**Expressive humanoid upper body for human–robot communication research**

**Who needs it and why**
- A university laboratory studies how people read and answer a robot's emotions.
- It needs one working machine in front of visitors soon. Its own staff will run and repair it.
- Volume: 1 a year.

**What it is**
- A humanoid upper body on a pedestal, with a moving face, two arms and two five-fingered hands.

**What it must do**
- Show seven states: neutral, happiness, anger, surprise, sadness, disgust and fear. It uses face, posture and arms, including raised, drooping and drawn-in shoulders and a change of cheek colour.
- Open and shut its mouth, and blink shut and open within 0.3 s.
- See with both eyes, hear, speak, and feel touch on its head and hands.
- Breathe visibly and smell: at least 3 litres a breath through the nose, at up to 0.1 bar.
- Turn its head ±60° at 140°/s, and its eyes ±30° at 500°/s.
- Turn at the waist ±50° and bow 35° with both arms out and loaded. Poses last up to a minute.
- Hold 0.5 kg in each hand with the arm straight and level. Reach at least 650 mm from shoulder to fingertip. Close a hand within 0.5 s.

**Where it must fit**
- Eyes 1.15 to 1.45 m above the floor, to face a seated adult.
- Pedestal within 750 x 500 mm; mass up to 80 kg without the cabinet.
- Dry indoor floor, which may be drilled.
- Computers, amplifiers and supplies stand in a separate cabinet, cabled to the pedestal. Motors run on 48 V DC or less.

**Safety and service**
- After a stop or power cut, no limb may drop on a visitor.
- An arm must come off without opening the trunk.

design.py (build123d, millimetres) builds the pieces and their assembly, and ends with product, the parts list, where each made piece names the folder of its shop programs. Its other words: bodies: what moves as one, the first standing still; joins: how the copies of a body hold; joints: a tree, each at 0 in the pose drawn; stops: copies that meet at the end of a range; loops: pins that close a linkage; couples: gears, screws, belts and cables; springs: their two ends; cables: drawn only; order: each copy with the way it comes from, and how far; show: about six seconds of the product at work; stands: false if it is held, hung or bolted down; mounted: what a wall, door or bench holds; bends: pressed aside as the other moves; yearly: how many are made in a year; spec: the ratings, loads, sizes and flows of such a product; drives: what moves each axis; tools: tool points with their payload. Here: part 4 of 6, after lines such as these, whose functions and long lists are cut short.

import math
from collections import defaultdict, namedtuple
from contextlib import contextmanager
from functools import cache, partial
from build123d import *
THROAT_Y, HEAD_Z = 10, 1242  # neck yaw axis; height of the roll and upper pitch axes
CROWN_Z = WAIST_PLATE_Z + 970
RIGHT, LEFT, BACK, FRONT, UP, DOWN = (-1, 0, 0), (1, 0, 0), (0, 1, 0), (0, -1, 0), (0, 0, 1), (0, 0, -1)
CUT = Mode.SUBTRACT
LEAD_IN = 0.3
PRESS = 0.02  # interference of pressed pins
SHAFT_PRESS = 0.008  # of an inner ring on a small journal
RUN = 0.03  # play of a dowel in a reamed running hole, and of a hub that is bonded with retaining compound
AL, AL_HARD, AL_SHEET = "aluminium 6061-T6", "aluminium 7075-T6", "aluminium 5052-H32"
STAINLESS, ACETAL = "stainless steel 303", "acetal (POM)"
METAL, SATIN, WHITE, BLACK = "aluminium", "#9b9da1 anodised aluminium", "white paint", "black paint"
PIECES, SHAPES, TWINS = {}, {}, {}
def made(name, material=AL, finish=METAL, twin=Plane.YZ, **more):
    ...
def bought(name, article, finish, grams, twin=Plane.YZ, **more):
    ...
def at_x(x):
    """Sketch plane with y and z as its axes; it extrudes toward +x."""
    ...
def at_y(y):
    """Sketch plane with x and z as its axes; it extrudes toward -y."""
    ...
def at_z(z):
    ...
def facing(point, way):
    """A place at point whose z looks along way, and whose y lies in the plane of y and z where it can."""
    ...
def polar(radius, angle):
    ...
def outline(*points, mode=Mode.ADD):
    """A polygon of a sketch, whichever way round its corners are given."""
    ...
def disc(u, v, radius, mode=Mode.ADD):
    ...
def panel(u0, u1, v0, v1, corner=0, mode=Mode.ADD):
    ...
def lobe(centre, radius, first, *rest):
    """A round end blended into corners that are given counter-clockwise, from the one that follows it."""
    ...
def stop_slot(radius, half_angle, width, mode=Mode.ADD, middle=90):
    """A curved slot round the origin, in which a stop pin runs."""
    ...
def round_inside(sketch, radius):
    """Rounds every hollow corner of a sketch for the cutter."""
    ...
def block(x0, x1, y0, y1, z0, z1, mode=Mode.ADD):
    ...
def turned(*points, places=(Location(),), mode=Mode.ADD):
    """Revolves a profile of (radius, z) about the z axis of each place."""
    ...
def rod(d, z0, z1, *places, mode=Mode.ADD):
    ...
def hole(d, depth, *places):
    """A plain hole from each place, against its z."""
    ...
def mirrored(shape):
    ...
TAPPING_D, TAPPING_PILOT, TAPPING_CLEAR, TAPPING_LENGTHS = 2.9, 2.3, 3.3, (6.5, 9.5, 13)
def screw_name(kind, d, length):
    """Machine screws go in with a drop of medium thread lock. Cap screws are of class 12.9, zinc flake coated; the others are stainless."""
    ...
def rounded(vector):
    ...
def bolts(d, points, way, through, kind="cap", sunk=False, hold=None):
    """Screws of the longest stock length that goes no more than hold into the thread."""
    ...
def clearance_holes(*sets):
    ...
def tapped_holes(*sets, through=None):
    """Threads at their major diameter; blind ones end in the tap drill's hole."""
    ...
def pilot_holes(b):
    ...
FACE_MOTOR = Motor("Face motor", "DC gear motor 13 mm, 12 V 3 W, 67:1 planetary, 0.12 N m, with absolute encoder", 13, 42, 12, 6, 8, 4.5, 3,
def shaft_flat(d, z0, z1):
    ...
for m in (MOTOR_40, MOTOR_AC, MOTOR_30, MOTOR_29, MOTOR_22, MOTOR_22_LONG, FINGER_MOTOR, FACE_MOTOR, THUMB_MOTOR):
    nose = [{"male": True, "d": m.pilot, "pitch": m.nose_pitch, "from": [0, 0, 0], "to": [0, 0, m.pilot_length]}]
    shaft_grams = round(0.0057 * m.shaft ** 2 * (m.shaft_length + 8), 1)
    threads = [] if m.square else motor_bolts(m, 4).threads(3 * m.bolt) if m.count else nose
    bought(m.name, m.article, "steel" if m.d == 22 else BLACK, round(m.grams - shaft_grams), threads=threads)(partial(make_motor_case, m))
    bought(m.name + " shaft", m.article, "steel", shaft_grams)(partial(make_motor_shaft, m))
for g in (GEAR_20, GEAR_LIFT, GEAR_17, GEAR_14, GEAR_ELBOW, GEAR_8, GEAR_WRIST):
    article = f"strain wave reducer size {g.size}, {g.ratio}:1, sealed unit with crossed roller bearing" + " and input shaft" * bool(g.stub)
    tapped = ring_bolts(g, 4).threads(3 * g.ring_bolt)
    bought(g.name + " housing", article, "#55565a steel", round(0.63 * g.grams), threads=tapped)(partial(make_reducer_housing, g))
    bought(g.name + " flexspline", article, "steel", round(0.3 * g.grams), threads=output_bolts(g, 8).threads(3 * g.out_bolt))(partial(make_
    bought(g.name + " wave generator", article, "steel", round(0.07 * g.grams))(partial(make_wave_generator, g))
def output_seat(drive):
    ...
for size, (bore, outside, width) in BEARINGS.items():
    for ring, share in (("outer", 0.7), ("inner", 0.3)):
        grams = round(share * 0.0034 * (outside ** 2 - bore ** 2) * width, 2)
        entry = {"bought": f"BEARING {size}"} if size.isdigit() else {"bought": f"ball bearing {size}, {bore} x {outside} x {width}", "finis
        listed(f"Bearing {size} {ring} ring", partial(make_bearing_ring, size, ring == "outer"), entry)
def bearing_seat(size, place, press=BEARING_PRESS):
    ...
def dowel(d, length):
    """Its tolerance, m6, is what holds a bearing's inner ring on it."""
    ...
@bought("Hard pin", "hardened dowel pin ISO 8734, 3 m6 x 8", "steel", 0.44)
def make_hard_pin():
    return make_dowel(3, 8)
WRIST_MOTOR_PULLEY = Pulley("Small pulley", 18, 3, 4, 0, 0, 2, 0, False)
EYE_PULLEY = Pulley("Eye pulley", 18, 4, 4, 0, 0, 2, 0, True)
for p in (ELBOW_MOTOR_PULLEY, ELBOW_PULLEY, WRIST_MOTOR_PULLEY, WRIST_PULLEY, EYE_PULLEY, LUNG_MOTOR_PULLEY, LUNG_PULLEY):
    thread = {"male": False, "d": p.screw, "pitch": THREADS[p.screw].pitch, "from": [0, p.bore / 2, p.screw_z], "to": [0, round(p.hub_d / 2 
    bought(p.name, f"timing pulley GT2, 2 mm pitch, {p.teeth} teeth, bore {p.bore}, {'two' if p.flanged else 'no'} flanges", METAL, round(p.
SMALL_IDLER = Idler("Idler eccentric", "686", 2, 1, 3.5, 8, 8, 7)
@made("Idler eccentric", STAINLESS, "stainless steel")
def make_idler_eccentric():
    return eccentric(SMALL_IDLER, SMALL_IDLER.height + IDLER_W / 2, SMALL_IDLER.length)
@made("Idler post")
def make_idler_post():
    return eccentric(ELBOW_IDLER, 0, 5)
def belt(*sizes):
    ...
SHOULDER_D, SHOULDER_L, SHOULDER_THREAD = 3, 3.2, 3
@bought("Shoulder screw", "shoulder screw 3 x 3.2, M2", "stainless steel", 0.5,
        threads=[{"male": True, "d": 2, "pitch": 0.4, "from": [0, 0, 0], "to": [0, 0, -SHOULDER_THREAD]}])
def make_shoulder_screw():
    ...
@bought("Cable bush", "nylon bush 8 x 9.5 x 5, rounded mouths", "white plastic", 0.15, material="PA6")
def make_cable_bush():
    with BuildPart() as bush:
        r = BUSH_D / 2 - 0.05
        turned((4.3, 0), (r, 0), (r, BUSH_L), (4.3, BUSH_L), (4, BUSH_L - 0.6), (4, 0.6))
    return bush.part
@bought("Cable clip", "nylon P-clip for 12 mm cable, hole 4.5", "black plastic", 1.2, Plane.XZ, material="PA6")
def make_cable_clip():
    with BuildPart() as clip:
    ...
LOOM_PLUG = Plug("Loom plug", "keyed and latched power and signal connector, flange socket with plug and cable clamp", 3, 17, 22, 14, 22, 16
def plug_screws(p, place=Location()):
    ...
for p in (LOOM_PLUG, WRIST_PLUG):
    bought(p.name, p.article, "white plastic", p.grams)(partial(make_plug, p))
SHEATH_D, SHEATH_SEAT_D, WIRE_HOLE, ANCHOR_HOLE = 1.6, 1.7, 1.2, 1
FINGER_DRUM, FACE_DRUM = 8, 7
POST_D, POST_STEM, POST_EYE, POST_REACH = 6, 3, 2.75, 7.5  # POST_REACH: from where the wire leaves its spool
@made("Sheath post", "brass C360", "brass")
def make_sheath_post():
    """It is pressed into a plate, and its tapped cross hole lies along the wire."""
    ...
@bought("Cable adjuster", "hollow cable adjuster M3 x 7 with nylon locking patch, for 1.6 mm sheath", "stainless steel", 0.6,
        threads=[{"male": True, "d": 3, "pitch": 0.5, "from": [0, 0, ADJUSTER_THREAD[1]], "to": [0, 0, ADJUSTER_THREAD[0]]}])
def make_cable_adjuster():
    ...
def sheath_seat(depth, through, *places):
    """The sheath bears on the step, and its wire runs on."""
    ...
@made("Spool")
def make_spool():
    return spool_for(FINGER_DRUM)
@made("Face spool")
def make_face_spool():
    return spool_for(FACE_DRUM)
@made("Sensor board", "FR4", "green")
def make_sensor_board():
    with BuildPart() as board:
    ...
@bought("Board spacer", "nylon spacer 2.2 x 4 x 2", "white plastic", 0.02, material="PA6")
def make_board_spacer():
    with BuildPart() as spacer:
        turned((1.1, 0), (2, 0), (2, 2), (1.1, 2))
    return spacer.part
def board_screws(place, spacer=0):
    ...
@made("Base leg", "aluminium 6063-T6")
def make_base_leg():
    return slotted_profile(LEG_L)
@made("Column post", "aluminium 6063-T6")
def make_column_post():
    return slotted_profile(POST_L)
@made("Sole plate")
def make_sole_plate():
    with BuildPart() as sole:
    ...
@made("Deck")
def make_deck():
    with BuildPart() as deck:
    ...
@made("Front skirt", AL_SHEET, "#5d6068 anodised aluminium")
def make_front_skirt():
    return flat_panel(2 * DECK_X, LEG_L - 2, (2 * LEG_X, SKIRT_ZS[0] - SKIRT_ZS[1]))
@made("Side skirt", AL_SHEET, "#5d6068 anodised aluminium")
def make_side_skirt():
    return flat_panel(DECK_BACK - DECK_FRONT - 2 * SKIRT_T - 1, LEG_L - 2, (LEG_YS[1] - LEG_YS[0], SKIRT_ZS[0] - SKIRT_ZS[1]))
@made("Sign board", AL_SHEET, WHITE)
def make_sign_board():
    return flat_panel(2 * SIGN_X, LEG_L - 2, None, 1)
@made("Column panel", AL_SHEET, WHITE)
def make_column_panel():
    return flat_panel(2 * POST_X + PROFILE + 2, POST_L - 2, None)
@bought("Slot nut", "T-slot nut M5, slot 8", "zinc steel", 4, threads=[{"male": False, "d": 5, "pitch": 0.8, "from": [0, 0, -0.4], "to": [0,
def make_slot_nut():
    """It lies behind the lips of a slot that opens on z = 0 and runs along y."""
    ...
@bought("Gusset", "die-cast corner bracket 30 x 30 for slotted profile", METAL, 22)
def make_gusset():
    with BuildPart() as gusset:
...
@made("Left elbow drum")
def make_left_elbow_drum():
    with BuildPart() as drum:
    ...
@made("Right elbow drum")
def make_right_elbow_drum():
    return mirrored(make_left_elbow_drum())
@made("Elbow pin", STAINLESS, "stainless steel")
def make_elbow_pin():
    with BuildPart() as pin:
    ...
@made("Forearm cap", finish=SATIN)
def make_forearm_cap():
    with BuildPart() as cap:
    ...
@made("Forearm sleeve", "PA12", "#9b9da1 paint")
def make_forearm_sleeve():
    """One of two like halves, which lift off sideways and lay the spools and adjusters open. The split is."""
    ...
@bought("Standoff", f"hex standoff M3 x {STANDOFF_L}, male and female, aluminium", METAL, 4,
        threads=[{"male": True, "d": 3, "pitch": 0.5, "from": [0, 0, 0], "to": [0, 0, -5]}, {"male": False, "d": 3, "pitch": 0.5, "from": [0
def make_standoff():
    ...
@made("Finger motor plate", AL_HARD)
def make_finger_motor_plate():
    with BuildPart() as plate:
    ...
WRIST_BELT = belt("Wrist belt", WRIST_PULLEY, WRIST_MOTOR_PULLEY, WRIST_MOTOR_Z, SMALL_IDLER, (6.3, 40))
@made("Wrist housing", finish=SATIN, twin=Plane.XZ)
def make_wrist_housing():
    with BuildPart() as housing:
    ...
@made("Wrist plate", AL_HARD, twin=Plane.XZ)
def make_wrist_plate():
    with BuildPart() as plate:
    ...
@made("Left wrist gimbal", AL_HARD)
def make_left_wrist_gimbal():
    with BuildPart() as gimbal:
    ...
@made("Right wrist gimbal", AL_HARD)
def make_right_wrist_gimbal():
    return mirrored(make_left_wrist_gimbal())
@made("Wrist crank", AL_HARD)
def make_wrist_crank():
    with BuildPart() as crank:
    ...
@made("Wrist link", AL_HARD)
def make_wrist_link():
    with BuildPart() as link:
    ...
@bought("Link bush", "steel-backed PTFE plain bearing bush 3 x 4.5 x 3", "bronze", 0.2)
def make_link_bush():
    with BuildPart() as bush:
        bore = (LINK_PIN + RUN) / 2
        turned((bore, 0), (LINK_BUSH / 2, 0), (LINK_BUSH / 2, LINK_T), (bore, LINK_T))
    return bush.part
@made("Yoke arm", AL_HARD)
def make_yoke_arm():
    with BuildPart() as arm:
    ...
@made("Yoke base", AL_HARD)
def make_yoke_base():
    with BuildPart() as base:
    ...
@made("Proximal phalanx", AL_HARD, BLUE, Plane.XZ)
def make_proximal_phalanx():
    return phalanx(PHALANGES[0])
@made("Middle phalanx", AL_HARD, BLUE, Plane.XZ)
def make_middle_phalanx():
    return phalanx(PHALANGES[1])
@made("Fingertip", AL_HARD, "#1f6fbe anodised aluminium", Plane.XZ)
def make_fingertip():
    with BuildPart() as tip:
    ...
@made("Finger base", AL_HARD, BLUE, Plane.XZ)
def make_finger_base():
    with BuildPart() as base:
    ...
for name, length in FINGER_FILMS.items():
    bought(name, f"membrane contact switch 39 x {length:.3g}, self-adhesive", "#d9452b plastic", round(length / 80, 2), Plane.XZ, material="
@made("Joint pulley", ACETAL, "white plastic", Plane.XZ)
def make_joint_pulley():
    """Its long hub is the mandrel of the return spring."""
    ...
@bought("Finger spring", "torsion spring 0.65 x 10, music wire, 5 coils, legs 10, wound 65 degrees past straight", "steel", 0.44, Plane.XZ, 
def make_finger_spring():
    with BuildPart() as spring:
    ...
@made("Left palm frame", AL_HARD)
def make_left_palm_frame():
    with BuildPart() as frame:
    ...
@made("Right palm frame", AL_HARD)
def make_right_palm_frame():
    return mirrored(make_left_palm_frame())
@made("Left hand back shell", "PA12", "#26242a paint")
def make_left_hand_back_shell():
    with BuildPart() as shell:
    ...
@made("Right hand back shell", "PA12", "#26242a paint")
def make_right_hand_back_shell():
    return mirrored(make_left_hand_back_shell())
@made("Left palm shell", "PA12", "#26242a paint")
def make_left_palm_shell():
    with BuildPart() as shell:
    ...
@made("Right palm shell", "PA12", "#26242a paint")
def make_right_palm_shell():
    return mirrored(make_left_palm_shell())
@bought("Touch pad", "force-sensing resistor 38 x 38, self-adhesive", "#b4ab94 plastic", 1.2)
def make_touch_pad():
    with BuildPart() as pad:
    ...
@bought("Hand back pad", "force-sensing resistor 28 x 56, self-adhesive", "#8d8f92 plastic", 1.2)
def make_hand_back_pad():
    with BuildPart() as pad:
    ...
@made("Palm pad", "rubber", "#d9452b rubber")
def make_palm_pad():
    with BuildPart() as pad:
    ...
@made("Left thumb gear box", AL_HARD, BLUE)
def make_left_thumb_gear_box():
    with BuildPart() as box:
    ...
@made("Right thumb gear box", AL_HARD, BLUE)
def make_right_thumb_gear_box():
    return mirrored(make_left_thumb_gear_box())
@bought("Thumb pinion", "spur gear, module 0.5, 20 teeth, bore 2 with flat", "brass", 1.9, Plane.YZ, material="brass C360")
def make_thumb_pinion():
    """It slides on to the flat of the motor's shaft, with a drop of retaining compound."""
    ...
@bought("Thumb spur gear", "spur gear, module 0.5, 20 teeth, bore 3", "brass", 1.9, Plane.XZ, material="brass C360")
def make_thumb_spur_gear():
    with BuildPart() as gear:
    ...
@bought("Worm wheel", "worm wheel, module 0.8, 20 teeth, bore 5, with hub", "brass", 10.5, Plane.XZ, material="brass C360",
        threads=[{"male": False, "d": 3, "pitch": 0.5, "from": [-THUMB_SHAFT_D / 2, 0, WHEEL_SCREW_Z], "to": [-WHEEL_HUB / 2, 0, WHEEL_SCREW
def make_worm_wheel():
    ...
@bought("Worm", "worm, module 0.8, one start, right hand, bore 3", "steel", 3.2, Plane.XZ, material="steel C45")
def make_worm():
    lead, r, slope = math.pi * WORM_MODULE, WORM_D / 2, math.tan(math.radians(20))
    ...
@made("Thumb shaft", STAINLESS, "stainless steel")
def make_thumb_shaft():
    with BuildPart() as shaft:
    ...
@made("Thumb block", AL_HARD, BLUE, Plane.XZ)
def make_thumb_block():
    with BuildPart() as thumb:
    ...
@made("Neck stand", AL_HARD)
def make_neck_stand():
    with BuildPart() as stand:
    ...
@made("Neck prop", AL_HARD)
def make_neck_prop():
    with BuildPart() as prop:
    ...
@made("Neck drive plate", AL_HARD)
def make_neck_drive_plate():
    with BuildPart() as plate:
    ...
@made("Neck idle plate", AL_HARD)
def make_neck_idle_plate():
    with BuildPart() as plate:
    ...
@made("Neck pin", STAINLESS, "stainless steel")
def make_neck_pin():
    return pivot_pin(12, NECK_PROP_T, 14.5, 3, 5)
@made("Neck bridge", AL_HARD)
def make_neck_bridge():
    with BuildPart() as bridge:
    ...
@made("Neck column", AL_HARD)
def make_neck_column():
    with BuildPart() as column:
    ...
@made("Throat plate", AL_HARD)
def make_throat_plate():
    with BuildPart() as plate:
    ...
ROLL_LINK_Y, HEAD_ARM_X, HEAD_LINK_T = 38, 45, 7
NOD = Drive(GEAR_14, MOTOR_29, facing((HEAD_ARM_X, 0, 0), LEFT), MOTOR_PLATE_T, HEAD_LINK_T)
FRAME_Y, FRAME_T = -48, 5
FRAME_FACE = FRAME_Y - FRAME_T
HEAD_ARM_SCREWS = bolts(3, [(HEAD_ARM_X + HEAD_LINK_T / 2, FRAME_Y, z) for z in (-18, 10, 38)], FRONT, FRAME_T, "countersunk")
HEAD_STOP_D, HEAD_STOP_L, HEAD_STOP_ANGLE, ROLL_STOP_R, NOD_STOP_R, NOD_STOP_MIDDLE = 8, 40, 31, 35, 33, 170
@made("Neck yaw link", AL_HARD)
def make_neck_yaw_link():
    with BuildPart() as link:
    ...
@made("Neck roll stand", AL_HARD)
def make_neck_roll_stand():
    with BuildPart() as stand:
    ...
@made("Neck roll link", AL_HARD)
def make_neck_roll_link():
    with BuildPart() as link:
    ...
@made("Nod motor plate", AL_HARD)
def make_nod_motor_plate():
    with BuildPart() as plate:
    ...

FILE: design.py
@made("Head arm", AL_HARD)
def make_head_arm():
    with BuildPart() as arm:
        with BuildSketch(at_x(HEAD_ARM_X)):
            lobe((0, 0), 21, (FRAME_Y, 45), (FRAME_Y, -25))
            stop_slot(NOD_STOP_R, HEAD_STOP_ANGLE, HEAD_STOP_D + 0.5, CUT, NOD_STOP_MIDDLE)
        extrude(amount=HEAD_LINK_T)
        output_seat(NOD)
        tapped_holes(HEAD_ARM_SCREWS)
    return arm.part


# ================================================================ head
HEAD_X, HEAD_WALL, CROWN, CROWN_R, HEAD_BOTTOM, HEAD_SEAM, HEAD_BACK = 89, 2.5, CROWN_Z - HEAD_Z, 108, -36, -88, 140
FACE_Y, FACE_X, VISOR_Z, VISOR_Y, SLOT_TOP, SLOT_BOTTOM = -110, 72, 102, -113.5, 51, 17
EYE_X, EYE_Y, EYE_Z, EYE_R = 36, -90, 38, 14.5
CHEEK_X, CHEEK_T, FRAME_BOTTOM = 67, 5, -26
BROW_XS, BROW_Z, BROW_TRAVEL, BROW_Y, BROW_FRAME_T = (10, 26, 42, 58), 95, 15, -101, 8
BROW_WINDOW, BROW_FRAME_ZS, SLIDER_H = (64.5, 101), (60.5, 107), 8
LIP_X, LIP_Y, LIP_Z, LIP_PIVOT_Y, LIP_D, LIP_PEG_ZS = 31.5, -125, -41, -65, 4.4, (-38.7, -43.3)  # with the jaw up, the lips all but touch
JAW_PIVOT = (-60, -30)
FACE_PITCH, FACE_ROWS = 17, (72, 95, 113)  # the rows are staggered, so that a row's sheaths pass between the spools below it
# The row and the column of each wire's motor, counted from the middle outward.
FACE_WIRES = {"brow 1": (2, 0.5), "brow 2": (2, 1.5), "brow 3": (2, 2.5), "jaw": (1, 0), "lid tilt": (1, 1), "lip lift": (1, 2), "brow 4": (1, 3),
              "lip spread": (0, 0.5), "lower lid": (0, 1.5), "upper lid": (0, 2.5), "eye yaw": (0, 3.5)}
FACE_MOTORS = {name: facing((FACE_PITCH * column, FRAME_Y, FACE_ROWS[row]), FRONT) for name, (row, column) in FACE_WIRES.items()}
WIRE_D = 0.4
DRUM_R = (FACE_DRUM + WIRE_D) / 2
HEAD_PLUG_AT = facing((0, FRAME_Y, 127), BACK)
EYE_MOTOR_Y, EYE_MOTOR_Z = -70, -5.7
EYE_MOTOR_AT = facing((CHEEK_X, EYE_MOTOR_Y, EYE_MOTOR_Z), LEFT)
EYE_SPAN = math.hypot(EYE_Y - EYE_MOTOR_Y, EYE_Z - EYE_MOTOR_Z)
EYE_BELT_X = CHEEK_X + CHEEK_T + SMALL_IDLER.height
EYE_BELT_AT = Pos(EYE_BELT_X, EYE_Y, EYE_Z) * Rot(math.degrees(math.atan2(EYE_MOTOR_Z - EYE_Z, EYE_MOTOR_Y - EYE_Y)), 0, 0) * ALONG_X
EYE_BELT = belt("Eye belt", EYE_PULLEY, WRIST_MOTOR_PULLEY, EYE_SPAN, SMALL_IDLER, (6.5, 24))
CHEEK_SCREWS = [bolts(2.5, [(s * (CHEEK_X + CHEEK_T / 2), FRAME_FACE, z) for z in (-18, 40, 98)], BACK, FRAME_T) for s in (-1, 1)]
BROW_FRAME_SCREWS = [bolts(2, [(s * CHEEK_X, BROW_Y, z) for z in (BROW_FRAME_ZS[0] + 2, BROW_FRAME_ZS[1] - 3)], (s, 0, 0), CHEEK_T, sunk=True, hold=3.2) for s in (-1, 1)]
MOUTH_BAR_SCREWS = bolts(2.5, [(x, FRAME_FACE, FRAME_BOTTOM + 3) for x in (-38.5, 38.5)], BACK, FRAME_T)
HEAD_SHELL_SCREWS = [bolts(2.5, [(s * (HEAD_X - HEAD_WALL), FRAME_Y - FRAME_T / 2, z) for z in (20, 64)], (s, 0, 0), HEAD_WALL, "button") for s in (-1, 1)]
CHEEK_STRIP_Y, FACE_SCREW_X = -100, 82
CHEEK_SHELL_SCREWS = bolts(2.5, [(s * FACE_SCREW_X, FRAME_FACE, z) for s in (-1, 1) for z in (4, -16)], FRONT, FRAME_FACE - CHEEK_STRIP_Y, sunk=2, hold=5)
FOREHEAD_SCREWS = bolts(TAPPING_D, [(s * FACE_SCREW_X, FRAME_FACE, z) for s in (-1, 1) for z in (56, 100)], BACK, FRAME_T, "tapping", hold=8)
HEAD_BOARDS = [facing((x, FRAME_Y + 2, 50), BACK) for x in (-21, 21)]
HEAD_BOARD_SCREWS = [board_screws(place, 2) for place in HEAD_BOARDS]
EAR_Y, EAR_W, MICROPHONE_Z = 6, 26, 26
EAR_SCREWS = [bolts(TAPPING_D, [(s * HEAD_X, EAR_Y, z) for z in (0, 42)], (-s, 0, 0), HEAD_WALL, "tapping", hold=7) for s in (-1, 1)]


def wire_starts(name):
    """Where wires leave a spool, with y along them. A brow has one, which runs upward and pulls against a spring; all else has two, which run downward."""
    if name.startswith("brow"):
        return {1: FACE_MOTORS[name] * Pos(DRUM_R if name == "brow 4" else -DRUM_R, 0, FRAME_T)}
    return {t: FACE_MOTORS[name] * Pos(t * DRUM_R, 0, FRAME_T) * Rot(0, 0, 180) for t in (1, -1)}


def on_both_sides(places):
    return [facing((s * x, y, z), FRONT) for x, y, z in {tuple(rounded(Vector(abs(p.position.X), p.position.Y, p.position.Z))) for p in places} for s in ((1, -1) if x else (1,))]


def skull(wall, bottom, play=0):
    """The head as seen from the front: upright sides under a round crown."""
    disc(0, CROWN - CROWN_R, CROWN_R - wall - play)
    panel(-100, 100, bottom, CROWN - CROWN_R)
    panel(wall - HEAD_X, HEAD_X - wall, bottom, CROWN, mode=Mode.INTERSECT)


@made("Face frame")
def make_face_frame():
    with BuildPart() as frame:
        with BuildSketch(at_y(FRAME_Y)):
            skull(HEAD_WALL, FRAME_BOTTOM, 0.5)
            panel(-100, 100, 134, CROWN, mode=CUT)
            panel(-60, 36, -12, 30, 8, CUT)
        extrude(amount=FRAME_T)
        rod(FACE_MOTOR.pilot, 0, FRAME_T, *on_both_sides(FACE_MOTORS.values()), mode=CUT)  # M8 x 0.75 for the motors' noses
        hole(POST_STEM - PRESS, FRAME_T, *on_both_sides(start * Pos(0, POST_REACH) for name in FACE_WIRES for start in wire_starts(name).values()))
        clearance_holes(HEAD_ARM_SCREWS, *CHEEK_SCREWS, MOUTH_BAR_SCREWS, FOREHEAD_SCREWS)
        tapped_holes(CHEEK_SHELL_SCREWS, *HEAD_BOARD_SCREWS, plug_screws(LOOM_PLUG, HEAD_PLUG_AT), through=FRAME_T)
        tapped_holes(*HEAD_SHELL_SCREWS)
    return frame.part


@made("Left head cheek")
def make_left_head_cheek():
    with BuildPart() as cheek:
        with BuildSketch(at_x(CHEEK_X)) as shape:
            outline((FRAME_FACE, HEAD_BOTTOM), (FRAME_FACE, 108), (-105, 108), (-105, 60), (-97, 52), (-97, 22), (-80, -8), (-68, HEAD_BOTTOM))
            round_inside(shape, 8)
            panel(-92, -66, 58, 98, 6, CUT)
        extrude(amount=CHEEK_T)
        outside = facing((CHEEK_X + CHEEK_T, EYE_Y, EYE_Z), LEFT)
        bearing_seat("684", outside)
        hole(7, CHEEK_T, outside)
        rod(FACE_MOTOR.pilot, 0, CHEEK_T, EYE_MOTOR_AT, mode=CUT)
        hole(2, CHEEK_T, facing((CHEEK_X + CHEEK_T, *JAW_PIVOT), LEFT))
        tapped_holes(CHEEK_SCREWS[1])
        tapped_holes(EYE_BELT.idler_screw(-1).moved(EYE_BELT_AT), through=CHEEK_T)
        clearance_holes(BROW_FRAME_SCREWS[1])
    return cheek.part


@made("Right head cheek")
def make_right_head_cheek():
    return mirrored(make_left_head_cheek())


# ---------------------------------------------------------------- eye unit
# Origin: midway between the eyes for the frame and the block, in the middle of an eye for the eyeball, camera, carrier and lids.
EYE_AT = Pos(0, EYE_Y, EYE_Z)
PIVOT_T, PIVOT_HOLE = 3, SHOULDER_D + RUN
EYE_FOOT, EYE_BAR_Y, CARRIER_X, LID_R, LID_END_R, LID_WALL = -16, 21, 19, 22, 15, 1.2
UPPER_LID_X, LOWER_LID_X, UPPER_LID_ANGLES, LOWER_LID_ANGLES = CARRIER_X + 0.1 + PIVOT_T, 27, (36, 88), (-76, -38)
EYE_DRUM, EYE_WIRE_Z, TILT_LEVER, APRON_X = 4.8, EYE_FOOT + 1.2, 9, EYE_X + 12
LID_HUB, LID_DRUM, LID_GROOVE, LID_WIRE_INSET, EYE_BAR_H, TILT_Y = 10, 4.2, 0.8, 1.5, 6, EYE_BAR_Y - 2
UPPER_WIRE_X, LOWER_WIRE_X, EYE_FRAME_BACK = UPPER_LID_X - LID_WIRE_INSET, LOWER_LID_X - LID_WIRE_INSET, EYE_BAR_Y + 0.1 + PIVOT_T
# Where the sheaths bear, from the middle of an eye. Those of the upper lid and of its tilt bear on the carrier, so that tilting neither turns the lid nor stretches its wires.
EYE_SEATS = {"eye yaw": lambda t: facing((t * EYE_DRUM, EYE_FRAME_BACK, EYE_WIRE_Z), BACK), "lower lid": lambda t: facing((LOWER_WIRE_X, EYE_FRAME_BACK, t * LID_DRUM), BACK),
             "upper lid": lambda t: facing((-UPPER_WIRE_X, EYE_BAR_Y, t * LID_DRUM), BACK), "lid tilt": lambda t: Pos(t * TILT_LEVER, TILT_Y, 3)}
EYE_ARM_X, EYE_SHAFT_L, CAMERA_D, CAMERA_YS = EYE_X + LOWER_LID_X + 0.3, 18, 14, (-13, 9)
EYE_BLOCK_SCREWS = bolts(2, [(x, EYE_BAR_Y + 0.1, 0) for x in (-5, 5)], BACK, PIVOT_T, "countersunk", hold=5)


@made("Eye frame", AL_HARD, "#3a3b3f anodised aluminium")
def make_eye_frame():
    with BuildPart() as frame:
        edge, bar = CHEEK_X - 0.5, EYE_BAR_Y + 0.1
        with BuildSketch(at_z(0)) as plan:
            panel(-edge, edge, bar, bar + PIVOT_T)
            for s in (-1, 1):
                panel(s * EYE_ARM_X, s * edge, -4.5, bar)
            round_inside(plan, 3.2)
        extrude(amount=EYE_BAR_H, both=True)
        with BuildSketch(at_z(EYE_FOOT - 0.1)) as shelves:
            panel(-APRON_X, APRON_X, bar, bar + PIVOT_T)
            for s in (-1, 1):
                disc(s * EYE_X, 0, 4.5)
                panel(s * EYE_X - 4.5, s * EYE_X + 4.5, 0, bar)
                panel(s * (2 * EYE_X - APRON_X), s * APRON_X, TILT_Y - 2.5, bar)
            round_inside(shelves, 2.1)
        extrude(amount=-PIVOT_T)
        block(-APRON_X, APRON_X, bar, bar + PIVOT_T, EYE_FOOT - 1, 0)
        for s in (-1, 1):
            hole(PIVOT_HOLE, PIVOT_T, Pos(s * EYE_X, 0, EYE_FOOT - 0.1), facing((s * EYE_X, bar + PIVOT_T, 0), BACK))
            notch = s * (EYE_X - UPPER_WIRE_X)  # for the upper lid's sheaths
            block(notch - 3.5, notch + 3.5, bar, bar + PIVOT_T, -10.5, EYE_BAR_H, CUT)
            seats = [(Pos(EYE_X, 0) * EYE_SEATS[name](t)).position for name in ("eye yaw", "lower lid") for t in (-1, 1)]
            sheath_seat(1.5, 2 * PIVOT_T, *[facing((s * x, y, z), BACK) for x, y, z in seats])
            hole(ANCHOR_HOLE, PIVOT_T, *[Pos(s * EYE_X + t * TILT_LEVER, TILT_Y, EYE_FOOT - 0.1) for t in (-1, 1)])
            hole(4 - RUN, edge - EYE_ARM_X, facing((s * edge, 0, 0), (s, 0, 0)))
        clearance_holes(EYE_BLOCK_SCREWS)
    return frame.part


@made("Eye block", AL_HARD, "#3a3b3f anodised aluminium")
def make_eye_block():
    """It stands between the eyes and carries the inner pivots of the lower lids."""
    with BuildPart() as nose:
        half = EYE_X - LOWER_LID_X - 0.3
        block(-half, half, -4.5, EYE_BAR_Y + 0.1, -4.5, 4.5)
        rod(3 - PRESS, -half, half, ALONG_X, mode=CUT)
        tapped_holes(EYE_BLOCK_SCREWS)
    return nose.part


@made("Eye shaft", STAINLESS, "stainless steel")
def make_eye_shaft():
    with BuildPart() as shaft:
        journal, end = (4 + SHAFT_PRESS) / 2, (4 - RUN) / 2
        turned((0, 0), (1.2, 0), (1.5, LEAD_IN), (1.5, PIVOT_T), (journal, PIVOT_T), (journal, 11.7), (end, 12.1), (end, EYE_SHAFT_L - LEAD_IN), (end - LEAD_IN, EYE_SHAFT_L), (0, EYE_SHAFT_L))
        shaft_flat(4, EYE_SHAFT_L - 5.5, EYE_SHAFT_L)
    return shaft.part


INSERT_D, INSERT_L = 3.2, 4


@bought("Threaded insert", "knurled brass insert M2 x 4", "brass", 0.15, threads=[{"male": False, "d": 2, "pitch": 0.4, "from": [0, 0, 0], "to": [0, 0, -INSERT_L]}])
def make_threaded_insert():
    with BuildPart() as insert:
        turned((1, 0), (INSERT_D / 2, 0), (INSERT_D / 2, -INSERT_L), (1, -INSERT_L))
    return insert.part


@made("Eyeball", "resin", "#d8d8d2 plastic")
def make_eyeball():
    with BuildPart() as eye:
        Sphere(EYE_R)
        block(-20, 20, -20, -9, -20, 20, CUT)
        turned((0, EYE_FOOT), (5.5, EYE_FOOT), (5.5, EYE_FOOT + 0.8), (4.6, EYE_FOOT + 0.8), (4.6, EYE_FOOT + 1.6), (5.5, EYE_FOOT + 1.6), (5.5, -10), (0, -10))  # drum for the wire
        block(-0.8, 0.8, -6, -3, EYE_FOOT, EYE_FOOT + 2, CUT)  # holds a ferrule that is crimped on the middle of the wire
        hole(CAMERA_D + 0.4, 20, facing((0, CAMERA_YS[1] - 20, 0), FRONT))
        rod(9, 0, 20, facing((0, 0, 0), BACK), mode=CUT)
        hole(INSERT_D + 0.2, INSERT_L, facing((0, 0, EYE_FOOT), DOWN))
    return eye.part


@bought("Eye camera", "colour CCD camera head 14 x 22 with lens, 12 V 1 W", "black plastic", 8)
def make_eye_camera():
    with BuildPart() as camera:
        front, back, r = -CAMERA_YS[0], -CAMERA_YS[1], CAMERA_D / 2
        turned((0, back), (r, back), (r, front - 0.5), (r - 0.5, front), (4, front), (3, front - 1.2), (0, front - 0.6), places=[facing((0, 0, 0), FRONT)])
    return camera.part


@made("Lid carrier", AL_HARD, "#3a3b3f anodised aluminium")
def make_lid_carrier():
    with BuildPart() as carrier:
        ear = UPPER_WIRE_X + 2
        with BuildSketch(at_z(0)) as plan:
            panel(-CARRIER_X, CARRIER_X, -3, EYE_BAR_Y)
            panel(-ear, ear, EYE_BAR_Y - 4, EYE_BAR_Y)
            round_inside(plan, 2.1)
            panel(3 - CARRIER_X, CARRIER_X - 3, -20, EYE_BAR_Y - 4, 6, CUT)
        extrude(amount=3, both=True)
        for s in (-1, 1):
            block(s * (ear - 4), s * ear, EYE_BAR_Y - 4, EYE_BAR_Y, -EYE_BAR_H, EYE_BAR_H)
            sheath_seat(2, 4, *[facing((s * UPPER_WIRE_X, EYE_BAR_Y, t * LID_DRUM), BACK) for t in (-1, 1)])
            sheath_seat(3, 6, EYE_SEATS["lid tilt"](s))
        rod(2, -CARRIER_X, CARRIER_X, ALONG_X, mode=CUT)
        hole(2, 4, facing((0, EYE_BAR_Y, 0), BACK))
    return carrier.part


def eyelid(half, angles):
    """A strip of a barrel about x between two angles above the forward line, with a cheek and a hub at each end.

    Each wire lies in the hub's groove and is crimped through the hole at one of its ends.
    """
    with BuildPart() as lid:
        with BuildSketch(Plane.XY.rotated((180 - angles[1], 0, 0))):
            with BuildLine():
                inner = half - 2
                ThreePointArc((-half, LID_END_R), (0, LID_R), (half, LID_END_R))
                Polyline((half, LID_END_R), (half, 2.5), (inner, 2.5), (inner, LID_END_R - 0.2))
                ThreePointArc((inner, LID_END_R - 0.2), (0, LID_R - LID_WALL), (-inner, LID_END_R - 0.2))
                Polyline((-inner, LID_END_R - 0.2), (-inner, 2.5), (-half, 2.5), (-half, LID_END_R))
            make_face()
        revolve(axis=Axis.X, revolution_arc=angles[1] - angles[0])
        for s in (-1, 1):
            rod(LID_HUB, half - PIVOT_T, half, facing((0, 0, 0), (s, 0, 0)))
        with BuildSketch(Plane.XY.rotated((184 - angles[0], 0, 0))):
            for s in (-1, 1):
                middle = s * (half - LID_WIRE_INSET)
                panel(middle - LID_GROOVE / 2, middle + LID_GROOVE / 2, LID_DRUM - WIRE_D / 2, LID_HUB / 2 + 0.1)
        revolve(axis=Axis.X, revolution_arc=352 - angles[1] + angles[0], mode=CUT)
        rod(ANCHOR_HOLE, -half, half, *[facing((0, *polar(LID_DRUM - 0.5, 180 - a)), LEFT) for a in (angles[0] - 12, angles[1] + 12)], mode=CUT)
        rod(SHOULDER_D + 0.2, -half, half, ALONG_X, mode=CUT)
    return lid.part


@made("Upper eyelid", "resin", WHITE)
def make_upper_eyelid():
    return eyelid(UPPER_LID_X, UPPER_LID_ANGLES)


@made("Lower eyelid", "resin", WHITE)
def make_lower_eyelid():
    return eyelid(LOWER_LID_X, LOWER_LID_ANGLES)


# ---------------------------------------------------------------- brows
BROW_ROD_D, BROW_ROD_L, BROW_PEG, BROW_PEG_L, BROW_PEG_FOOT, SLIDER_BOSS = 3, 45, 2, 12, 2.5, 6  # foot and boss count from the rod
BROW_SPRING_D, BROW_SPRING_WIRE, BROW_SPRING_FREE, BROW_SPRING_COILS = 6.5, 0.5, 42.5, 18  # 2.3 N with the brow up, 4.8 N with it down
BROW_SPRING_L = BROW_WINDOW[1] - SLIDER_H - BROW_WINDOW[0]
SLIDER_SLEEVE_D, SLIDER_SLEEVE_L = 5, BROW_SPRING_L - BROW_TRAVEL  # the sleeve guides the spring and lands on the frame at the end of the stroke
BROW_POINTS = [s * x for s in (-1, 1) for x in BROW_XS]
BROW_WIRE_X, SLIDER_LUG = 4.7, 2.5  # the wire is fixed in the frame's lower bar, inside its rod; its sheath passes the upper bar and pushes the slider down
BROW_WIRES = [x - math.copysign(BROW_WIRE_X, x) for x in BROW_POINTS]


@made("Brow frame")
def make_brow_frame():
    with BuildPart() as frame:
        with BuildSketch(at_y(BROW_Y)):
            panel(-CHEEK_X, CHEEK_X, *BROW_FRAME_ZS)
            for s in (-1, 1):
                panel(s * 2, s * (CHEEK_X - 2.5), *BROW_WINDOW, 2.1, CUT)
        extrude(amount=BROW_FRAME_T / 2, both=True)
        hole(BROW_ROD_D - PRESS, BROW_FRAME_ZS[1] - BROW_FRAME_ZS[0], *[Pos(x, BROW_Y, BROW_FRAME_ZS[1]) for x in BROW_POINTS])
        hole(SHEATH_D + 0.6, BROW_FRAME_ZS[1] - BROW_WINDOW[1], *[Pos(x, BROW_Y, BROW_FRAME_ZS[1]) for x in BROW_WIRES])
        hole(WIRE_HOLE, BROW_WINDOW[0] - BROW_FRAME_ZS[0], *[Pos(x, BROW_Y, BROW_WINDOW[0]) for x in BROW_WIRES])
        tapped_holes(*BROW_FRAME_SCREWS)
    return frame.part


@made("Brow slider", "resin", "white plastic")
def make_brow_slider():
    """Origin: where its rod and its peg cross."""
    with BuildPart() as slider:
        top = BROW_WINDOW[1] - BROW_Z
        under, r = top - SLIDER_H, SLIDER_SLEEVE_D / 2
        foot = under - SLIDER_SLEEVE_L
        block(-3.8, 3.8, -4, 4, under, top)
        block(-BROW_WIRE_X - 1.6, BROW_WIRE_X + 1.6, -2.5, 2.5, under, top - SLIDER_LUG)
        rod(6, 0, SLIDER_BOSS, facing((0, 0, 0), FRONT))
        rod(BROW_SPRING_D + 1, foot, under, mode=CUT)  # clears the boss from the spring's seat
        turned((0, foot), (r - LEAD_IN, foot), (r, foot + LEAD_IN), (r, under), (0, under))
        rod(BROW_PEG + 0.1, BROW_PEG_FOOT, SLIDER_BOSS, facing((0, 0, 0), FRONT), mode=CUT)
        hole(BROW_ROD_D + 0.25, top - foot, Pos(0, 0, top))
        sheath_seat(3, SLIDER_H, *[Pos(s * BROW_WIRE_X, 0, top - SLIDER_LUG) for s in (-1, 1)])
    return slider.part


def spring_tube(d, wire, length):
    with BuildPart() as spring:
        turned((d / 2 - wire, 0), (d / 2, 0), (d / 2, length), (d / 2 - wire, length))
    return spring.part


@made("Brow spring", "spring steel", "steel")
def make_brow_spring():
    return spring_tube(BROW_SPRING_D, BROW_SPRING_WIRE, BROW_SPRING_L)


BROW_T, BROW_ENDS, BROW_H = 6, (5, 71), 8


@made("Eyebrow", "foam", "#2c2a30 rubber", at_y(FACE_Y - 0.5 - BROW_T / 2))
def make_eyebrow():
    with BuildPart() as brow:
        with BuildSketch(at_y(FACE_Y - 0.5)):
            panel(*BROW_ENDS, -BROW_H / 2, BROW_H / 2, 1.5)
            for x in BROW_XS:
                disc(x, 0, BROW_PEG / 2, CUT)
        extrude(amount=BROW_T)
    return brow.part


# ---------------------------------------------------------------- lips
LIP_WIRE, LIP_HEAD, LIP_PEG_X, LIP_SPREAD = 0.35, 5.5, 1.5, 2.3
LIP_TONGUE_X, MOUTH_FLOOR = 21, -51  # the tongues that carry the pegs end short of the levers; the jaw's edge under the mouth
LIP_ENDS = [(Vector(LIP_X - PIVOT_T / 2, LIP_Y, LIP_Z + s * LIP_SPREAD), Vector(LIP_PEG_X, LIP_Y, z)) for s, z in zip((1, -1), LIP_PEG_ZS)]
LIP_INSET, LIP_FREE = 0.8, 20
LIP_L = (LIP_ENDS[0][0] - LIP_ENDS[0][1]).length - 2 * LIP_INSET
LIP_AT = Pos(LIP_X, LIP_PIVOT_Y, LIP_Z)
MOUTH_BAR_T, LIFT_LEVER, SPREAD_LEVER, SWIVEL_Y, JAW_WIRE_X, JAW_ARM = 6, 9.5, 6.2, 7.6, -44, 5
LEVER_ROOT, LEVER_NECK, LEVER_BOSS = 11, 2.6, 12  # depths of a lip lever round its pivot and at its tip, and half the length of the deep part
SWIVEL_WALL, SPREAD_POST_X, MOUTH_WINDOW_X = (4.2, 7.2), 21, 11
MOUTH_SEATS = {"lip lift": lambda t: Pos(LIP_X, LIP_PIVOT_Y + t * LIFT_LEVER, FRAME_BOTTOM + MOUTH_BAR_T), "jaw": lambda t: Pos(JAW_WIRE_X, JAW_PIVOT[0] + t * JAW_ARM, FRAME_BOTTOM + MOUTH_BAR_T)}
SPREAD_POSTS = {t: Pos(SPREAD_POST_X, LIP_PIVOT_Y + t * SPREAD_LEVER, FRAME_BOTTOM) * Rot(0, 0, 90) * Rot(0, 180, 0) for t in (1, -1)}


@made("Mouth bar")
def make_mouth_bar():
    with BuildPart() as bar:
        with BuildSketch(at_z(FRAME_BOTTOM)) as shape:
            panel(JAW_WIRE_X - 3, 3 - JAW_WIRE_X, LIP_PIVOT_Y - LIFT_LEVER - 3, FRAME_FACE)
            fillet(shape.vertices().group_by(Axis.Y)[0], 5)
            panel(-MOUTH_WINDOW_X, MOUTH_WINDOW_X, LIP_PIVOT_Y - SPREAD_LEVER - 2.5, LIP_PIVOT_Y + SPREAD_LEVER + 2.5, 2.1, CUT)
        extrude(amount=MOUTH_BAR_T)
        for t, post in SPREAD_POSTS.items():
            sheath_seat(3, MOUTH_BAR_T, MOUTH_SEATS["jaw"](t), MOUTH_SEATS["lip lift"](t), Pos(-2 * LIP_X, 0) * MOUTH_SEATS["lip lift"](t))
            hole(POST_STEM - PRESS, MOUTH_BAR_T, post, Pos(-2 * SPREAD_POST_X, 0) * post)
        hole(2, MOUTH_BAR_T, *[facing((s * LIP_X, LIP_PIVOT_Y, FRAME_BOTTOM), DOWN) for s in (-1, 1)])
        tapped_holes(MOUTH_BAR_SCREWS)
    return bar.part


@made("Lip swivel", twin=Plane.XZ)
def make_lip_swivel():
    """Origin: the pivot of the lip's lever."""
    with BuildPart() as swivel:
        top, leg = FRAME_BOTTOM - LIP_Z - 0.1, PIVOT_T / 2 + 0.1
        block(-4, SWIVEL_WALL[1], -4, 4, top - PIVOT_T, top)
        block(*SWIVEL_WALL, -SWIVEL_Y, SWIVEL_Y, -4, top)  # far enough out for the cutter's corner to clear the pivot screw's head
        block(leg, SWIVEL_WALL[1], -SWIVEL_Y, SWIVEL_Y, -4, 2.8)
        rod(WIRE_HOLE, *SWIVEL_WALL, *[facing((0, s * SPREAD_LEVER, top + 0.1 - POST_EYE), LEFT) for s in (-1, 1)], mode=CUT)
        hole(PIVOT_HOLE, PIVOT_T, Pos(0, 0, top))
        rod(2, leg, SWIVEL_WALL[1], ALONG_X, mode=CUT)
    return swivel.part

@made("Lip lever", AL_HARD)
def make_lip_lever():
    """It keeps its full depth past the pivot and both wire holes, and tapers from there to the corner of the mouth."""
    with BuildPart() as lever:
        with BuildSketch(at_x(0)) as shape:
            tip, root, neck = LIP_Y - LIP_PIVOT_Y, LEVER_ROOT / 2, LEVER_NECK / 2
            outline((tip, -neck), (-LEVER_BOSS, -root), (LEVER_BOSS, -root), (LEVER_BOSS, root), (-LEVER_BOSS, root), (tip, neck))
            fillet(shape.vertices().group_by(Axis.X)[-1], 2)
            panel(tip - 2.5, tip + 2.5, -LIP_HEAD, LIP_HEAD, 1.5)
            round_inside(shape, 2.1)
            for s in (-1, 1):
                disc(tip, s * LIP_SPREAD, WIRE_HOLE / 2, CUT)
                disc(s * LIFT_LEVER, 0, WIRE_HOLE / 2, CUT)
        extrude(amount=PIVOT_T / 2, both=True)
        rod(PIVOT_HOLE, -PIVOT_T, PIVOT_T, ALONG_X, mode=CUT)
    return lever.part


@made("Lip spring", "stainless steel 304", "#8a8070 steel")
def make_lip_spring():
    return spring_tube(LIP_D, LIP_WIRE, LIP_L)


def lip_peg(root, z):
    block(-LIP_PEG_X, LIP_PEG_X, LIP_Y - 2.5, root, z - 2.2, z + 2.2)
    rod(1.2, -3, 3, facing((0, LIP_Y, z), LEFT), mode=CUT)


# ---------------------------------------------------------------- shells
# The touch films lie on the outside, where a hand presses them against the shell; each one's tail passes a hole under its middle.
TOUCH_FILM_T, TAIL_HOLE, BROW_SLOPE = 0.4, 2, ((VISOR_Y, VISOR_Z + 9), (-97, CROWN + 1))
SIDE_FILM_AT, CROWN_FILM_AT = facing((HEAD_X, -10, 88), LEFT), Pos(0, -20, CROWN)
(y0, z0), (y1, z1) = BROW_SLOPE
FOREHEAD_FILM_AT = facing((0, y0 + 0.35 * (y1 - y0), z0 + 0.35 * (z1 - z0)), (0, z0 - z1, y1 - y0)) * Rot(0, 0, 90)


def both_sides(*points):
    outline(*points, *[(-x, y) for x, y in points[::-1]])


@cache
def forehead_body(wall):
    with BuildPart() as body:
        with BuildSketch(at_y(HEAD_SEAM + wall)):
            skull(wall, SLOT_TOP - wall)
        extrude(amount=40)
        with BuildSketch(at_z(0)):
            both_sides((HEAD_X + 1, 0), (HEAD_X + 1, -95 + 1.3 * wall), (FACE_X - 4, VISOR_Y + 1.3 * wall), (FACE_X - 4, -130))
        extrude(amount=CROWN + 1, mode=Mode.INTERSECT)
        with BuildSketch(at_x(0)):
            visor = [(FACE_Y + wall, VISOR_Z + 8), (FACE_Y + wall, VISOR_Z + 14)] if wall else [(FACE_Y, VISOR_Z), (VISOR_Y, VISOR_Z), (VISOR_Y, VISOR_Z + 9)]
            outline((0, 0), (FACE_Y + wall, 0), *visor, (-97 + 1.2 * wall, CROWN + 1), (0, CROWN + 1))
        extrude(amount=100, both=True, mode=Mode.INTERSECT)
    return body.part


@made("Forehead shell", "PA12", WHITE)
def make_forehead_shell():
    with BuildPart() as shell:
        add(forehead_body(0))
        add(forehead_body(HEAD_WALL), mode=CUT)
        rod(7, HEAD_SEAM - FRAME_FACE - 10.5, 0, *FOREHEAD_SCREWS.places)
        pilot_holes(FOREHEAD_SCREWS)
        hole(TAIL_HOLE, 2 * HEAD_WALL, FOREHEAD_FILM_AT)
        with BuildSketch(at_y(FACE_Y + 8)):
            with Locations((-EYE_X, EYE_Z), (EYE_X, EYE_Z)):
                Ellipse(33, 19)
            for x in BROW_POINTS:
                with Locations((x, BROW_Z - BROW_TRAVEL / 2)):
                    SlotOverall(BROW_TRAVEL + BROW_PEG + 1.4, BROW_PEG + 0.4, rotation=90)
        extrude(amount=10, mode=CUT)
    return shell.part


CHEEK_Y, CHEEK_FLAT_X, CHEEK_STRIP_X, MOUTH_X, NOSE_ZS = -114, 46, 76, 42, (-14, 43)
CHEEK_LIGHTS = [facing((s * (CHEEK_FLAT_X + CHEEK_STRIP_X) / 2, (CHEEK_Y + CHEEK_STRIP_Y) / 2, -15), (s * (CHEEK_STRIP_Y - CHEEK_Y), CHEEK_FLAT_X - CHEEK_STRIP_X, 0)) for s in (1, -1)]
CHEEK_FILMS = [Pos(0, 0, 22) * place for place in CHEEK_LIGHTS]


@made("Cheek shell", "PA12", WHITE)
def make_cheek_shell():
    with BuildPart() as shell:
        plan = lambda wall: both_sides((HEAD_X - wall, HEAD_SEAM), (HEAD_X - wall, CHEEK_STRIP_Y + wall), (CHEEK_STRIP_X - wall / 4, CHEEK_STRIP_Y + wall), (CHEEK_FLAT_X - wall / 4, CHEEK_Y + wall))
        with BuildSketch(at_z(HEAD_BOTTOM)):
            plan(0)
        extrude(amount=SLOT_BOTTOM - HEAD_BOTTOM)
        with BuildSketch(at_z(HEAD_BOTTOM)):
            plan(HEAD_WALL)
        extrude(amount=SLOT_BOTTOM - HEAD_WALL - HEAD_BOTTOM, mode=CUT)
        block(-FACE_SCREW_X, FACE_SCREW_X, CHEEK_STRIP_Y + HEAD_WALL - 0.5, HEAD_SEAM, SLOT_BOTTOM - HEAD_WALL, SLOT_BOTTOM, CUT)
        block(-EYE_X - 24, EYE_X + 24, -104, HEAD_SEAM, SLOT_BOTTOM - HEAD_WALL, SLOT_BOTTOM, CUT)
        for s in (-1, 1):
            block(s * FACE_SCREW_X, s * HEAD_X, -96, HEAD_SEAM, SLOT_BOTTOM, SLOT_TOP - 0.4)
        rod(6.4, 0, CHEEK_SHELL_SCREWS.through - 1, *CHEEK_SHELL_SCREWS.places)
        clearance_holes(CHEEK_SHELL_SCREWS)
        block(-MOUTH_X, MOUTH_X, -130, -100, HEAD_BOTTOM, HEAD_BOTTOM + 3, CUT)
        for z, wing, ridge, tip in ((NOSE_ZS[0], 17, 11, -135), (NOSE_ZS[1], 8, 5, -117)):
            with BuildSketch(at_z(z)):
                both_sides((wing, CHEEK_Y + 2), (wing, CHEEK_Y), (ridge, tip))
        loft(ruled=True)
        hole(5, 9, *[facing((x, -123, NOSE_ZS[0]), DOWN) for x in (-6, 6)])  # nostrils
        hole(5, 14, *[facing((x, CHEEK_Y + HEAD_WALL, NOSE_ZS[0] + 6), BACK) for x in (-6, 6)])
        hole(1.6, 4, *CHEEK_LIGHTS, *CHEEK_FILMS)
        block(-LIP_TONGUE_X, LIP_TONGUE_X, CHEEK_Y, CHEEK_Y + HEAD_WALL, LIP_PEG_ZS[0] - 2.2, HEAD_BOTTOM + 4)
        lip_peg(CHEEK_Y + 1, LIP_PEG_ZS[0])
    return shell.part


NOSE_BOX_X, NOSE_BOX_ZS, NOSE_BOX_BACK, GAS_SENSOR_XS, NOSE_BOX_Z = 23, (-20, -2), -94, (-15.6, -5.2, 5.2, 15.6), -11
BARBS = [facing((s * NOSE_BOX_X, -102, NOSE_BOX_Z), (s, 0, 0)) for s in (1, -1)]


@made("Smell chamber", "resin", "white plastic")
def make_smell_chamber():
    with BuildPart() as chamber:
        front = CHEEK_Y + HEAD_WALL
        block(-NOSE_BOX_X, NOSE_BOX_X, front, NOSE_BOX_BACK, *NOSE_BOX_ZS)
        turned((0, 0), (3.1, 0), (3.1, 6), (3.5, 6), (2.9, 10), (0, 10), places=BARBS)  # for hose 8 x 6
        block(2 - NOSE_BOX_X, NOSE_BOX_X - 2, front, NOSE_BOX_BACK - 3, NOSE_BOX_ZS[0] + 2, NOSE_BOX_ZS[1] - 2, CUT)
        rod(4.4, -3, 10, *BARBS, mode=CUT)
        hole(8.5, 3, *[facing((x, NOSE_BOX_BACK, NOSE_BOX_Z), BACK) for x in GAS_SENSOR_XS])
    return chamber.part


@bought("Gas sensor", "semiconductor gas sensor, TO-5 can, 5 V 0.2 W", "steel", 1)
def make_gas_sensor():
    with BuildPart() as sensor:
        turned((0, -7.5), (4.1, -7.5), (4.1, 0), (4.6, 0), (4.6, 0.6), (0, 0.6))
    return sensor.part


JAW_Y, JAW_TOP, CHIN_Z, CHIN_X, JAW_X, JAW_CORNER, JAW_BACK = -122, HEAD_BOTTOM - 1.5, -104, 30, 84, (-82, -56), -55
SPEAKER_D, SPEAKER_Y, SPEAKER_Z = 28, -98, -49


@cache
def jaw_body(wall):
    with BuildPart() as body:
        with BuildSketch(at_z(CHIN_Z - 1)):
            both_sides((JAW_X - wall, JAW_BACK + wall), (JAW_X - wall, JAW_CORNER[0] + wall / 2), (CHIN_X - wall / 3, JAW_Y + wall))
        extrude(amount=80)
        with BuildSketch(at_y(0)):
            both_sides((JAW_X + 1, JAW_TOP + wall), (JAW_X + 1, JAW_CORNER[1] + 1.4 * wall), (CHIN_X - wall / 3, CHIN_Z + wall))
        extrude(amount=130, mode=Mode.INTERSECT)
    return body.part


@made("Jaw shell", "PA12", WHITE)
def make_jaw_shell():
    with BuildPart() as jaw:
        add(jaw_body(0))
        add(jaw_body(HEAD_WALL), mode=CUT)
        block(-MOUTH_X, MOUTH_X, -130, -100, MOUTH_FLOOR, JAW_TOP, CUT)
        block(-34, 34, -85, JAW_BACK, CHIN_Z, JAW_TOP, CUT)  # room for the throat when the head nods
        block(-LIP_TONGUE_X, LIP_TONGUE_X, JAW_Y + 0.5, JAW_Y + HEAD_WALL, MOUTH_FLOOR - 1, LIP_PEG_ZS[1] + 2.2)
        lip_peg(JAW_Y + 1, LIP_PEG_ZS[1])
        block(-16, 16, SPEAKER_Y, SPEAKER_Y + 3, CHIN_Z + 1, SPEAKER_Z + 10)
        block(JAW_WIRE_X - 3, JAW_WIRE_X + 3, JAW_PIVOT[0] - JAW_ARM - 3, JAW_PIVOT[0] + JAW_ARM + 3, JAW_TOP - 4, JAW_TOP)  # the rocker that the two wires pull
        block(1 - JAW_X, JAW_WIRE_X, JAW_PIVOT[0] - 8, JAW_PIVOT[0] + 3, JAW_TOP - 4, JAW_TOP)
        hole(WIRE_HOLE, 4, *[Pos(JAW_WIRE_X, JAW_PIVOT[0] + s * JAW_ARM, JAW_TOP) for s in (-1, 1)])
        ear_x = CHEEK_X + CHEEK_T + 0.1
        for s in (-1, 1):
            block(s * ear_x, s * (JAW_X - 1), JAW_PIVOT[0] - 10, JAW_BACK, JAW_TOP - 4, JAW_TOP)
            with BuildSketch(at_x(s * ear_x)):
                lobe(JAW_PIVOT, 4.5, (JAW_PIVOT[0] - 10, JAW_TOP - 1), (JAW_BACK, JAW_TOP - 1))
            extrude(amount=s * PIVOT_T)
        rod(SHOULDER_D + 0.2, -JAW_X, JAW_X, facing((0, *JAW_PIVOT), LEFT), mode=CUT)
    return jaw.part


@bought("Speaker", "loudspeaker 28 mm, 8 ohm 1 W", "#77797e plastic", 6)
def make_speaker():
    with BuildPart() as speaker:
        r = SPEAKER_D / 2
        turned((0, 0), (8, 0), (8, 2), (r, 3.5), (r, 5.5), (r - 1.5, 5.5), (4, 4), (0, 4.6))
    return speaker.part


@cache
def head_body(wall):
    with BuildPart() as body:
        with BuildSketch(at_y(HEAD_BACK - wall)):
            skull(wall, HEAD_BOTTOM - wall)
        extrude(amount=HEAD_BACK - HEAD_SEAM - 0.3)
        with BuildSketch(at_x(0)) as side:
            panel(-100, HEAD_BACK + 0.1 - wall, -60, CROWN + 0.5 - wall)
            fillet(side.vertices().group_by(Axis.Y)[-1].sort_by(Axis.X)[-1], 105 - wall)
        extrude(amount=100, both=True, mode=Mode.INTERSECT)
        with BuildSketch(at_z(0)):
            both_sides((HEAD_X + 1, -100), (HEAD_X + 1, 32 - 4 * wall), (60 - wall, HEAD_BACK + 1))
        extrude(amount=CROWN + 1, both=True, mode=Mode.INTERSECT)
    return body.part


@made("Head shell", "PA12", WHITE)
def make_head_shell():
    with BuildPart() as shell:
        add(head_body(0))
        add(head_body(HEAD_WALL), mode=CUT)
        clearance_holes(*HEAD_SHELL_SCREWS, *EAR_SCREWS)
        rod(4, -HEAD_X, HEAD_X, facing((0, EAR_Y, MICROPHONE_Z), LEFT), mode=CUT)
        hole(TAIL_HOLE, 2 * HEAD_WALL, SIDE_FILM_AT, Pos(-2 * HEAD_X + HEAD_WALL + 1, 0) * SIDE_FILM_AT, CROWN_FILM_AT)
        with BuildSketch(at_y(HEAD_BACK)):  # vents
            with Locations((0, 14)), GridLocations(12, 0, 8, 1):
                SlotOverall(50, 4, rotation=90)
        extrude(amount=HEAD_WALL, mode=CUT)
    return shell.part


@made("Ear", "PA12", WHITE, at_y(EAR_Y))
def make_ear():
    with BuildPart() as ear:
        with BuildSketch(at_y(EAR_Y)) as shape:
            outline((HEAD_X, -13), (108, -13), (108, 8), (113, 20), (113, 57), (100, 57), (HEAD_X, 48))
            fillet([v for v in shape.vertices() if v.X > HEAD_X + 1], 5)
        extrude(amount=EAR_W / 2, both=True)
        with BuildSketch(at_x(105)):
            with Locations((EAR_Y, 34)):
                SlotOverall(34, 16, rotation=90)
        extrude(amount=10, mode=CUT)
        outside = facing((105, EAR_Y, MICROPHONE_Z), LEFT)
        hole(6.3, 4, outside)
        hole(4, 20, outside)
        pilot_holes(EAR_SCREWS[1])
    return ear.part


@bought("Microphone", "electret condenser microphone capsule 6 x 3.4", "black plastic", 0.3)
def make_microphone():
    with BuildPart() as capsule:
        rod(6, 0, 3.4)
    return capsule.part


@bought("Cheek light", "red and blue LED disc 24 mm with diffuser, 12 V 20 mA, self-adhesive", "#f3dfe6 plastic", 1.5)
def make_cheek_light():
    with BuildPart() as light:
        rod(24, 0, 2)
    return light.part


@bought("Touch film", "array of force-sensing resistors 80 x 30 with thermistor, self-adhesive", "white plastic", 2)
def make_touch_film():
    with BuildPart() as film:
        block(-15, 15, -40, 40, 0, TOUCH_FILM_T)
    return film.part


@bought("Crown touch film", "array of force-sensing resistors 80 x 30 with thermistor, self-adhesive, laid on a curve", "white plastic", 2)
def make_crown_touch_film():
    with BuildPart() as film:
        with BuildSketch(at_y(0)):
            disc(0, -CROWN_R, CROWN_R + TOUCH_FILM_T)
            disc(0, -CROWN_R, CROWN_R, CUT)
            panel(-15, 15, -5, 5, mode=Mode.INTERSECT)
        extrude(amount=40, both=True)
    return film.part


@bought("Cheek touch film", "force-sensing resistor 24 x 14, self-adhesive", "white plastic", 0.3)
def make_cheek_touch_film():
    with BuildPart() as film:
        with BuildSketch():
            RectangleRounded(14, 24, 2)
        extrude(amount=TOUCH_FILM_T)
    return film.part


# ================================================================ layout
PLACES, BODIES, STEPS, MOTORS = defaultdict(list), defaultdict(list), [[]], {}
JOINS, JOINTS, STOPS, LOOPS, COUPLES, SPRINGS, BENDS, DRIVES, TOOLS, CABLES = ([] for _ in range(10))
SIDES, ORIGIN, HERE = {0: "", 1: "left ", -1: "right "}, (0, 0, 0), Location()

class Link(namedtuple("Link", "body frame side joint", defaults=(0, None))):
    """A moving body and a frame to place its pieces in. With side -1 all is mirrored to the robot's right."""

    def at(self, frame):
        return self._replace(frame=self.frame * frame)

    def on(self, side):
        return self._replace(side=side)

    def world(self, point):
        x, y, z = (self.frame * Pos(point)).position
        return Vector(-x if self.side < 0 else x, y, z)

    def point(self, point=ORIGIN):
        return rounded(self.world(point))

    def way(self, way):
        return rounded(self.world(way) - self.world(ORIGIN))

    def axis(self, way):
        return self.way(-Vector(way) if self.side < 0 else way)

    def copy(self, name):
        """One more copy of a piece in this frame."""
        place = self.frame
        if self.side < 0:
            name = name.replace("Left ", "Right ")
            twin = TWINS[name]
            image = lambda p: self.world(Vector(p) - twin.z_dir * (2 * (Vector(p) - twin.origin).dot(twin.z_dir)))
            place = Location(Plane(image(ORIGIN), x_dir=image(LEFT) - image(ORIGIN), z_dir=image(UP) - image(ORIGIN)))
        PLACES[name].append(place)
        BODIES[self.body].append(f"{name}-{len(PLACES[name])}")
        return BODIES[self.body][-1]

    def step(self, copies, way=UP, travel=40, path=None):
        """A step of the assembly: the copies come from way, or along the path, or are laid in place."""
        if isinstance(way, str):
            STEPS[-1].append({"put": copies, "in_place": way})
        elif path:
            STEPS[-1].append({"put": copies, "path": [self.way(move) for move in path]})
        else:
            STEPS[-1].append({"put": copies, "from": self.way(way), "travel": travel})

    def put(self, name, way=UP, travel=40, path=None, **joins):
        copy = self.copy(name)
        self.step([copy], way, travel, path)
        JOINS.extend([copy, other, how] for how, other in joins.items())
        return copy

    def each(self, name, places, way=UP, travel=40):
        copies = [self.at(place).copy(name) for place in places]
        self.step(copies, way, travel)
        return copies

    def screw(self, *sets, then=0):
        """Screws go in along their axes; then is how much further they come, where they sit deep."""
        for b in sets:
            copies = [self.at(place * Pos(0, 0, b.grip)).copy(screw_name(b.kind, b.d, b.length)) for place in b.places]
            out = b.length + b.sunk + 2
            self.at(b.places[0]).step(copies, UP, out + then)
        return copies

    def pin(self, b, into):
        """Dowels are pressed into the copy into, on the bench or through the piece that lies on it."""
        pins = self.each(dowel(b.d, b.length), [place * Pos(0, 0, b.through - b.length) for place in b.places], b.places[0].z_axis.direction, b.length + 2)
        JOINS.extend([pin, into, "press"] for pin in pins)

    def put_dowelled(self, name, sets, way=UP, travel=40):
        """A piece whose dowels are pressed in on the bench, where an anvil backs it."""
        with self.aside(name.lower(), way, travel):
            copy = self.put(name)
            for pins in sets:
                self.pin(pins, copy)
        return copy

    def set_screw(self, d, length, place):
        return self.at(place).put(screw_name("set", d, length), UP, length + 4)

    @contextmanager
    def aside(self, name, way=UP, travel=60, path=None):
        """What is put in this block is built on the bench, and then comes in as one."""
        STEPS.append([])
        yield
        steps = STEPS.pop()
        STEPS[-1].append({"group": SIDES[self.side] + name, "steps": steps})
        self.step(["@" + SIDES[self.side] + name], way, travel, path)

    def hinge(self, name, body, at=HERE, span=None, pose=0, sense=1):
        """A hinge about the z of at, standing at pose; span counts from the upright robot."""
        name, body = SIDES[self.side] + name, SIDES[self.side] + body
        JOINTS.append({"name": name, "type": "hinge", "on": self.body, "moves": body, "at": self.at(at).point(), "axis": self.at(at).axis((0, 0, sense))})
        if span:
            JOINTS[-1]["range"] = [end - pose for end in span]
        return Link(body, self.frame * at * Rot(0, 0, sense * pose) * at.inverse(), self.side, name)

    def rotor(self, name, at):
        return self.hinge(name, name, at)

    def slide(self, name, body, span):
        name, body = SIDES[self.side] + name, SIDES[self.side] + body
        JOINTS.append({"name": name, "type": "slide", "on": self.body, "moves": body, "at": self.point(), "axis": self.way(UP), "range": list(span)})
        return Link(body, self.frame, self.side, name)


def couple(follower, driver, **words):
    COUPLES.append({"follows": follower.joint, "drive": driver.joint, **words})


def power(link, motor, rated, peak, speed, **words):
    DRIVES.append({"joint": link.joint, "by": motor, "rated": rated, "peak": peak, "speed": speed, **words})
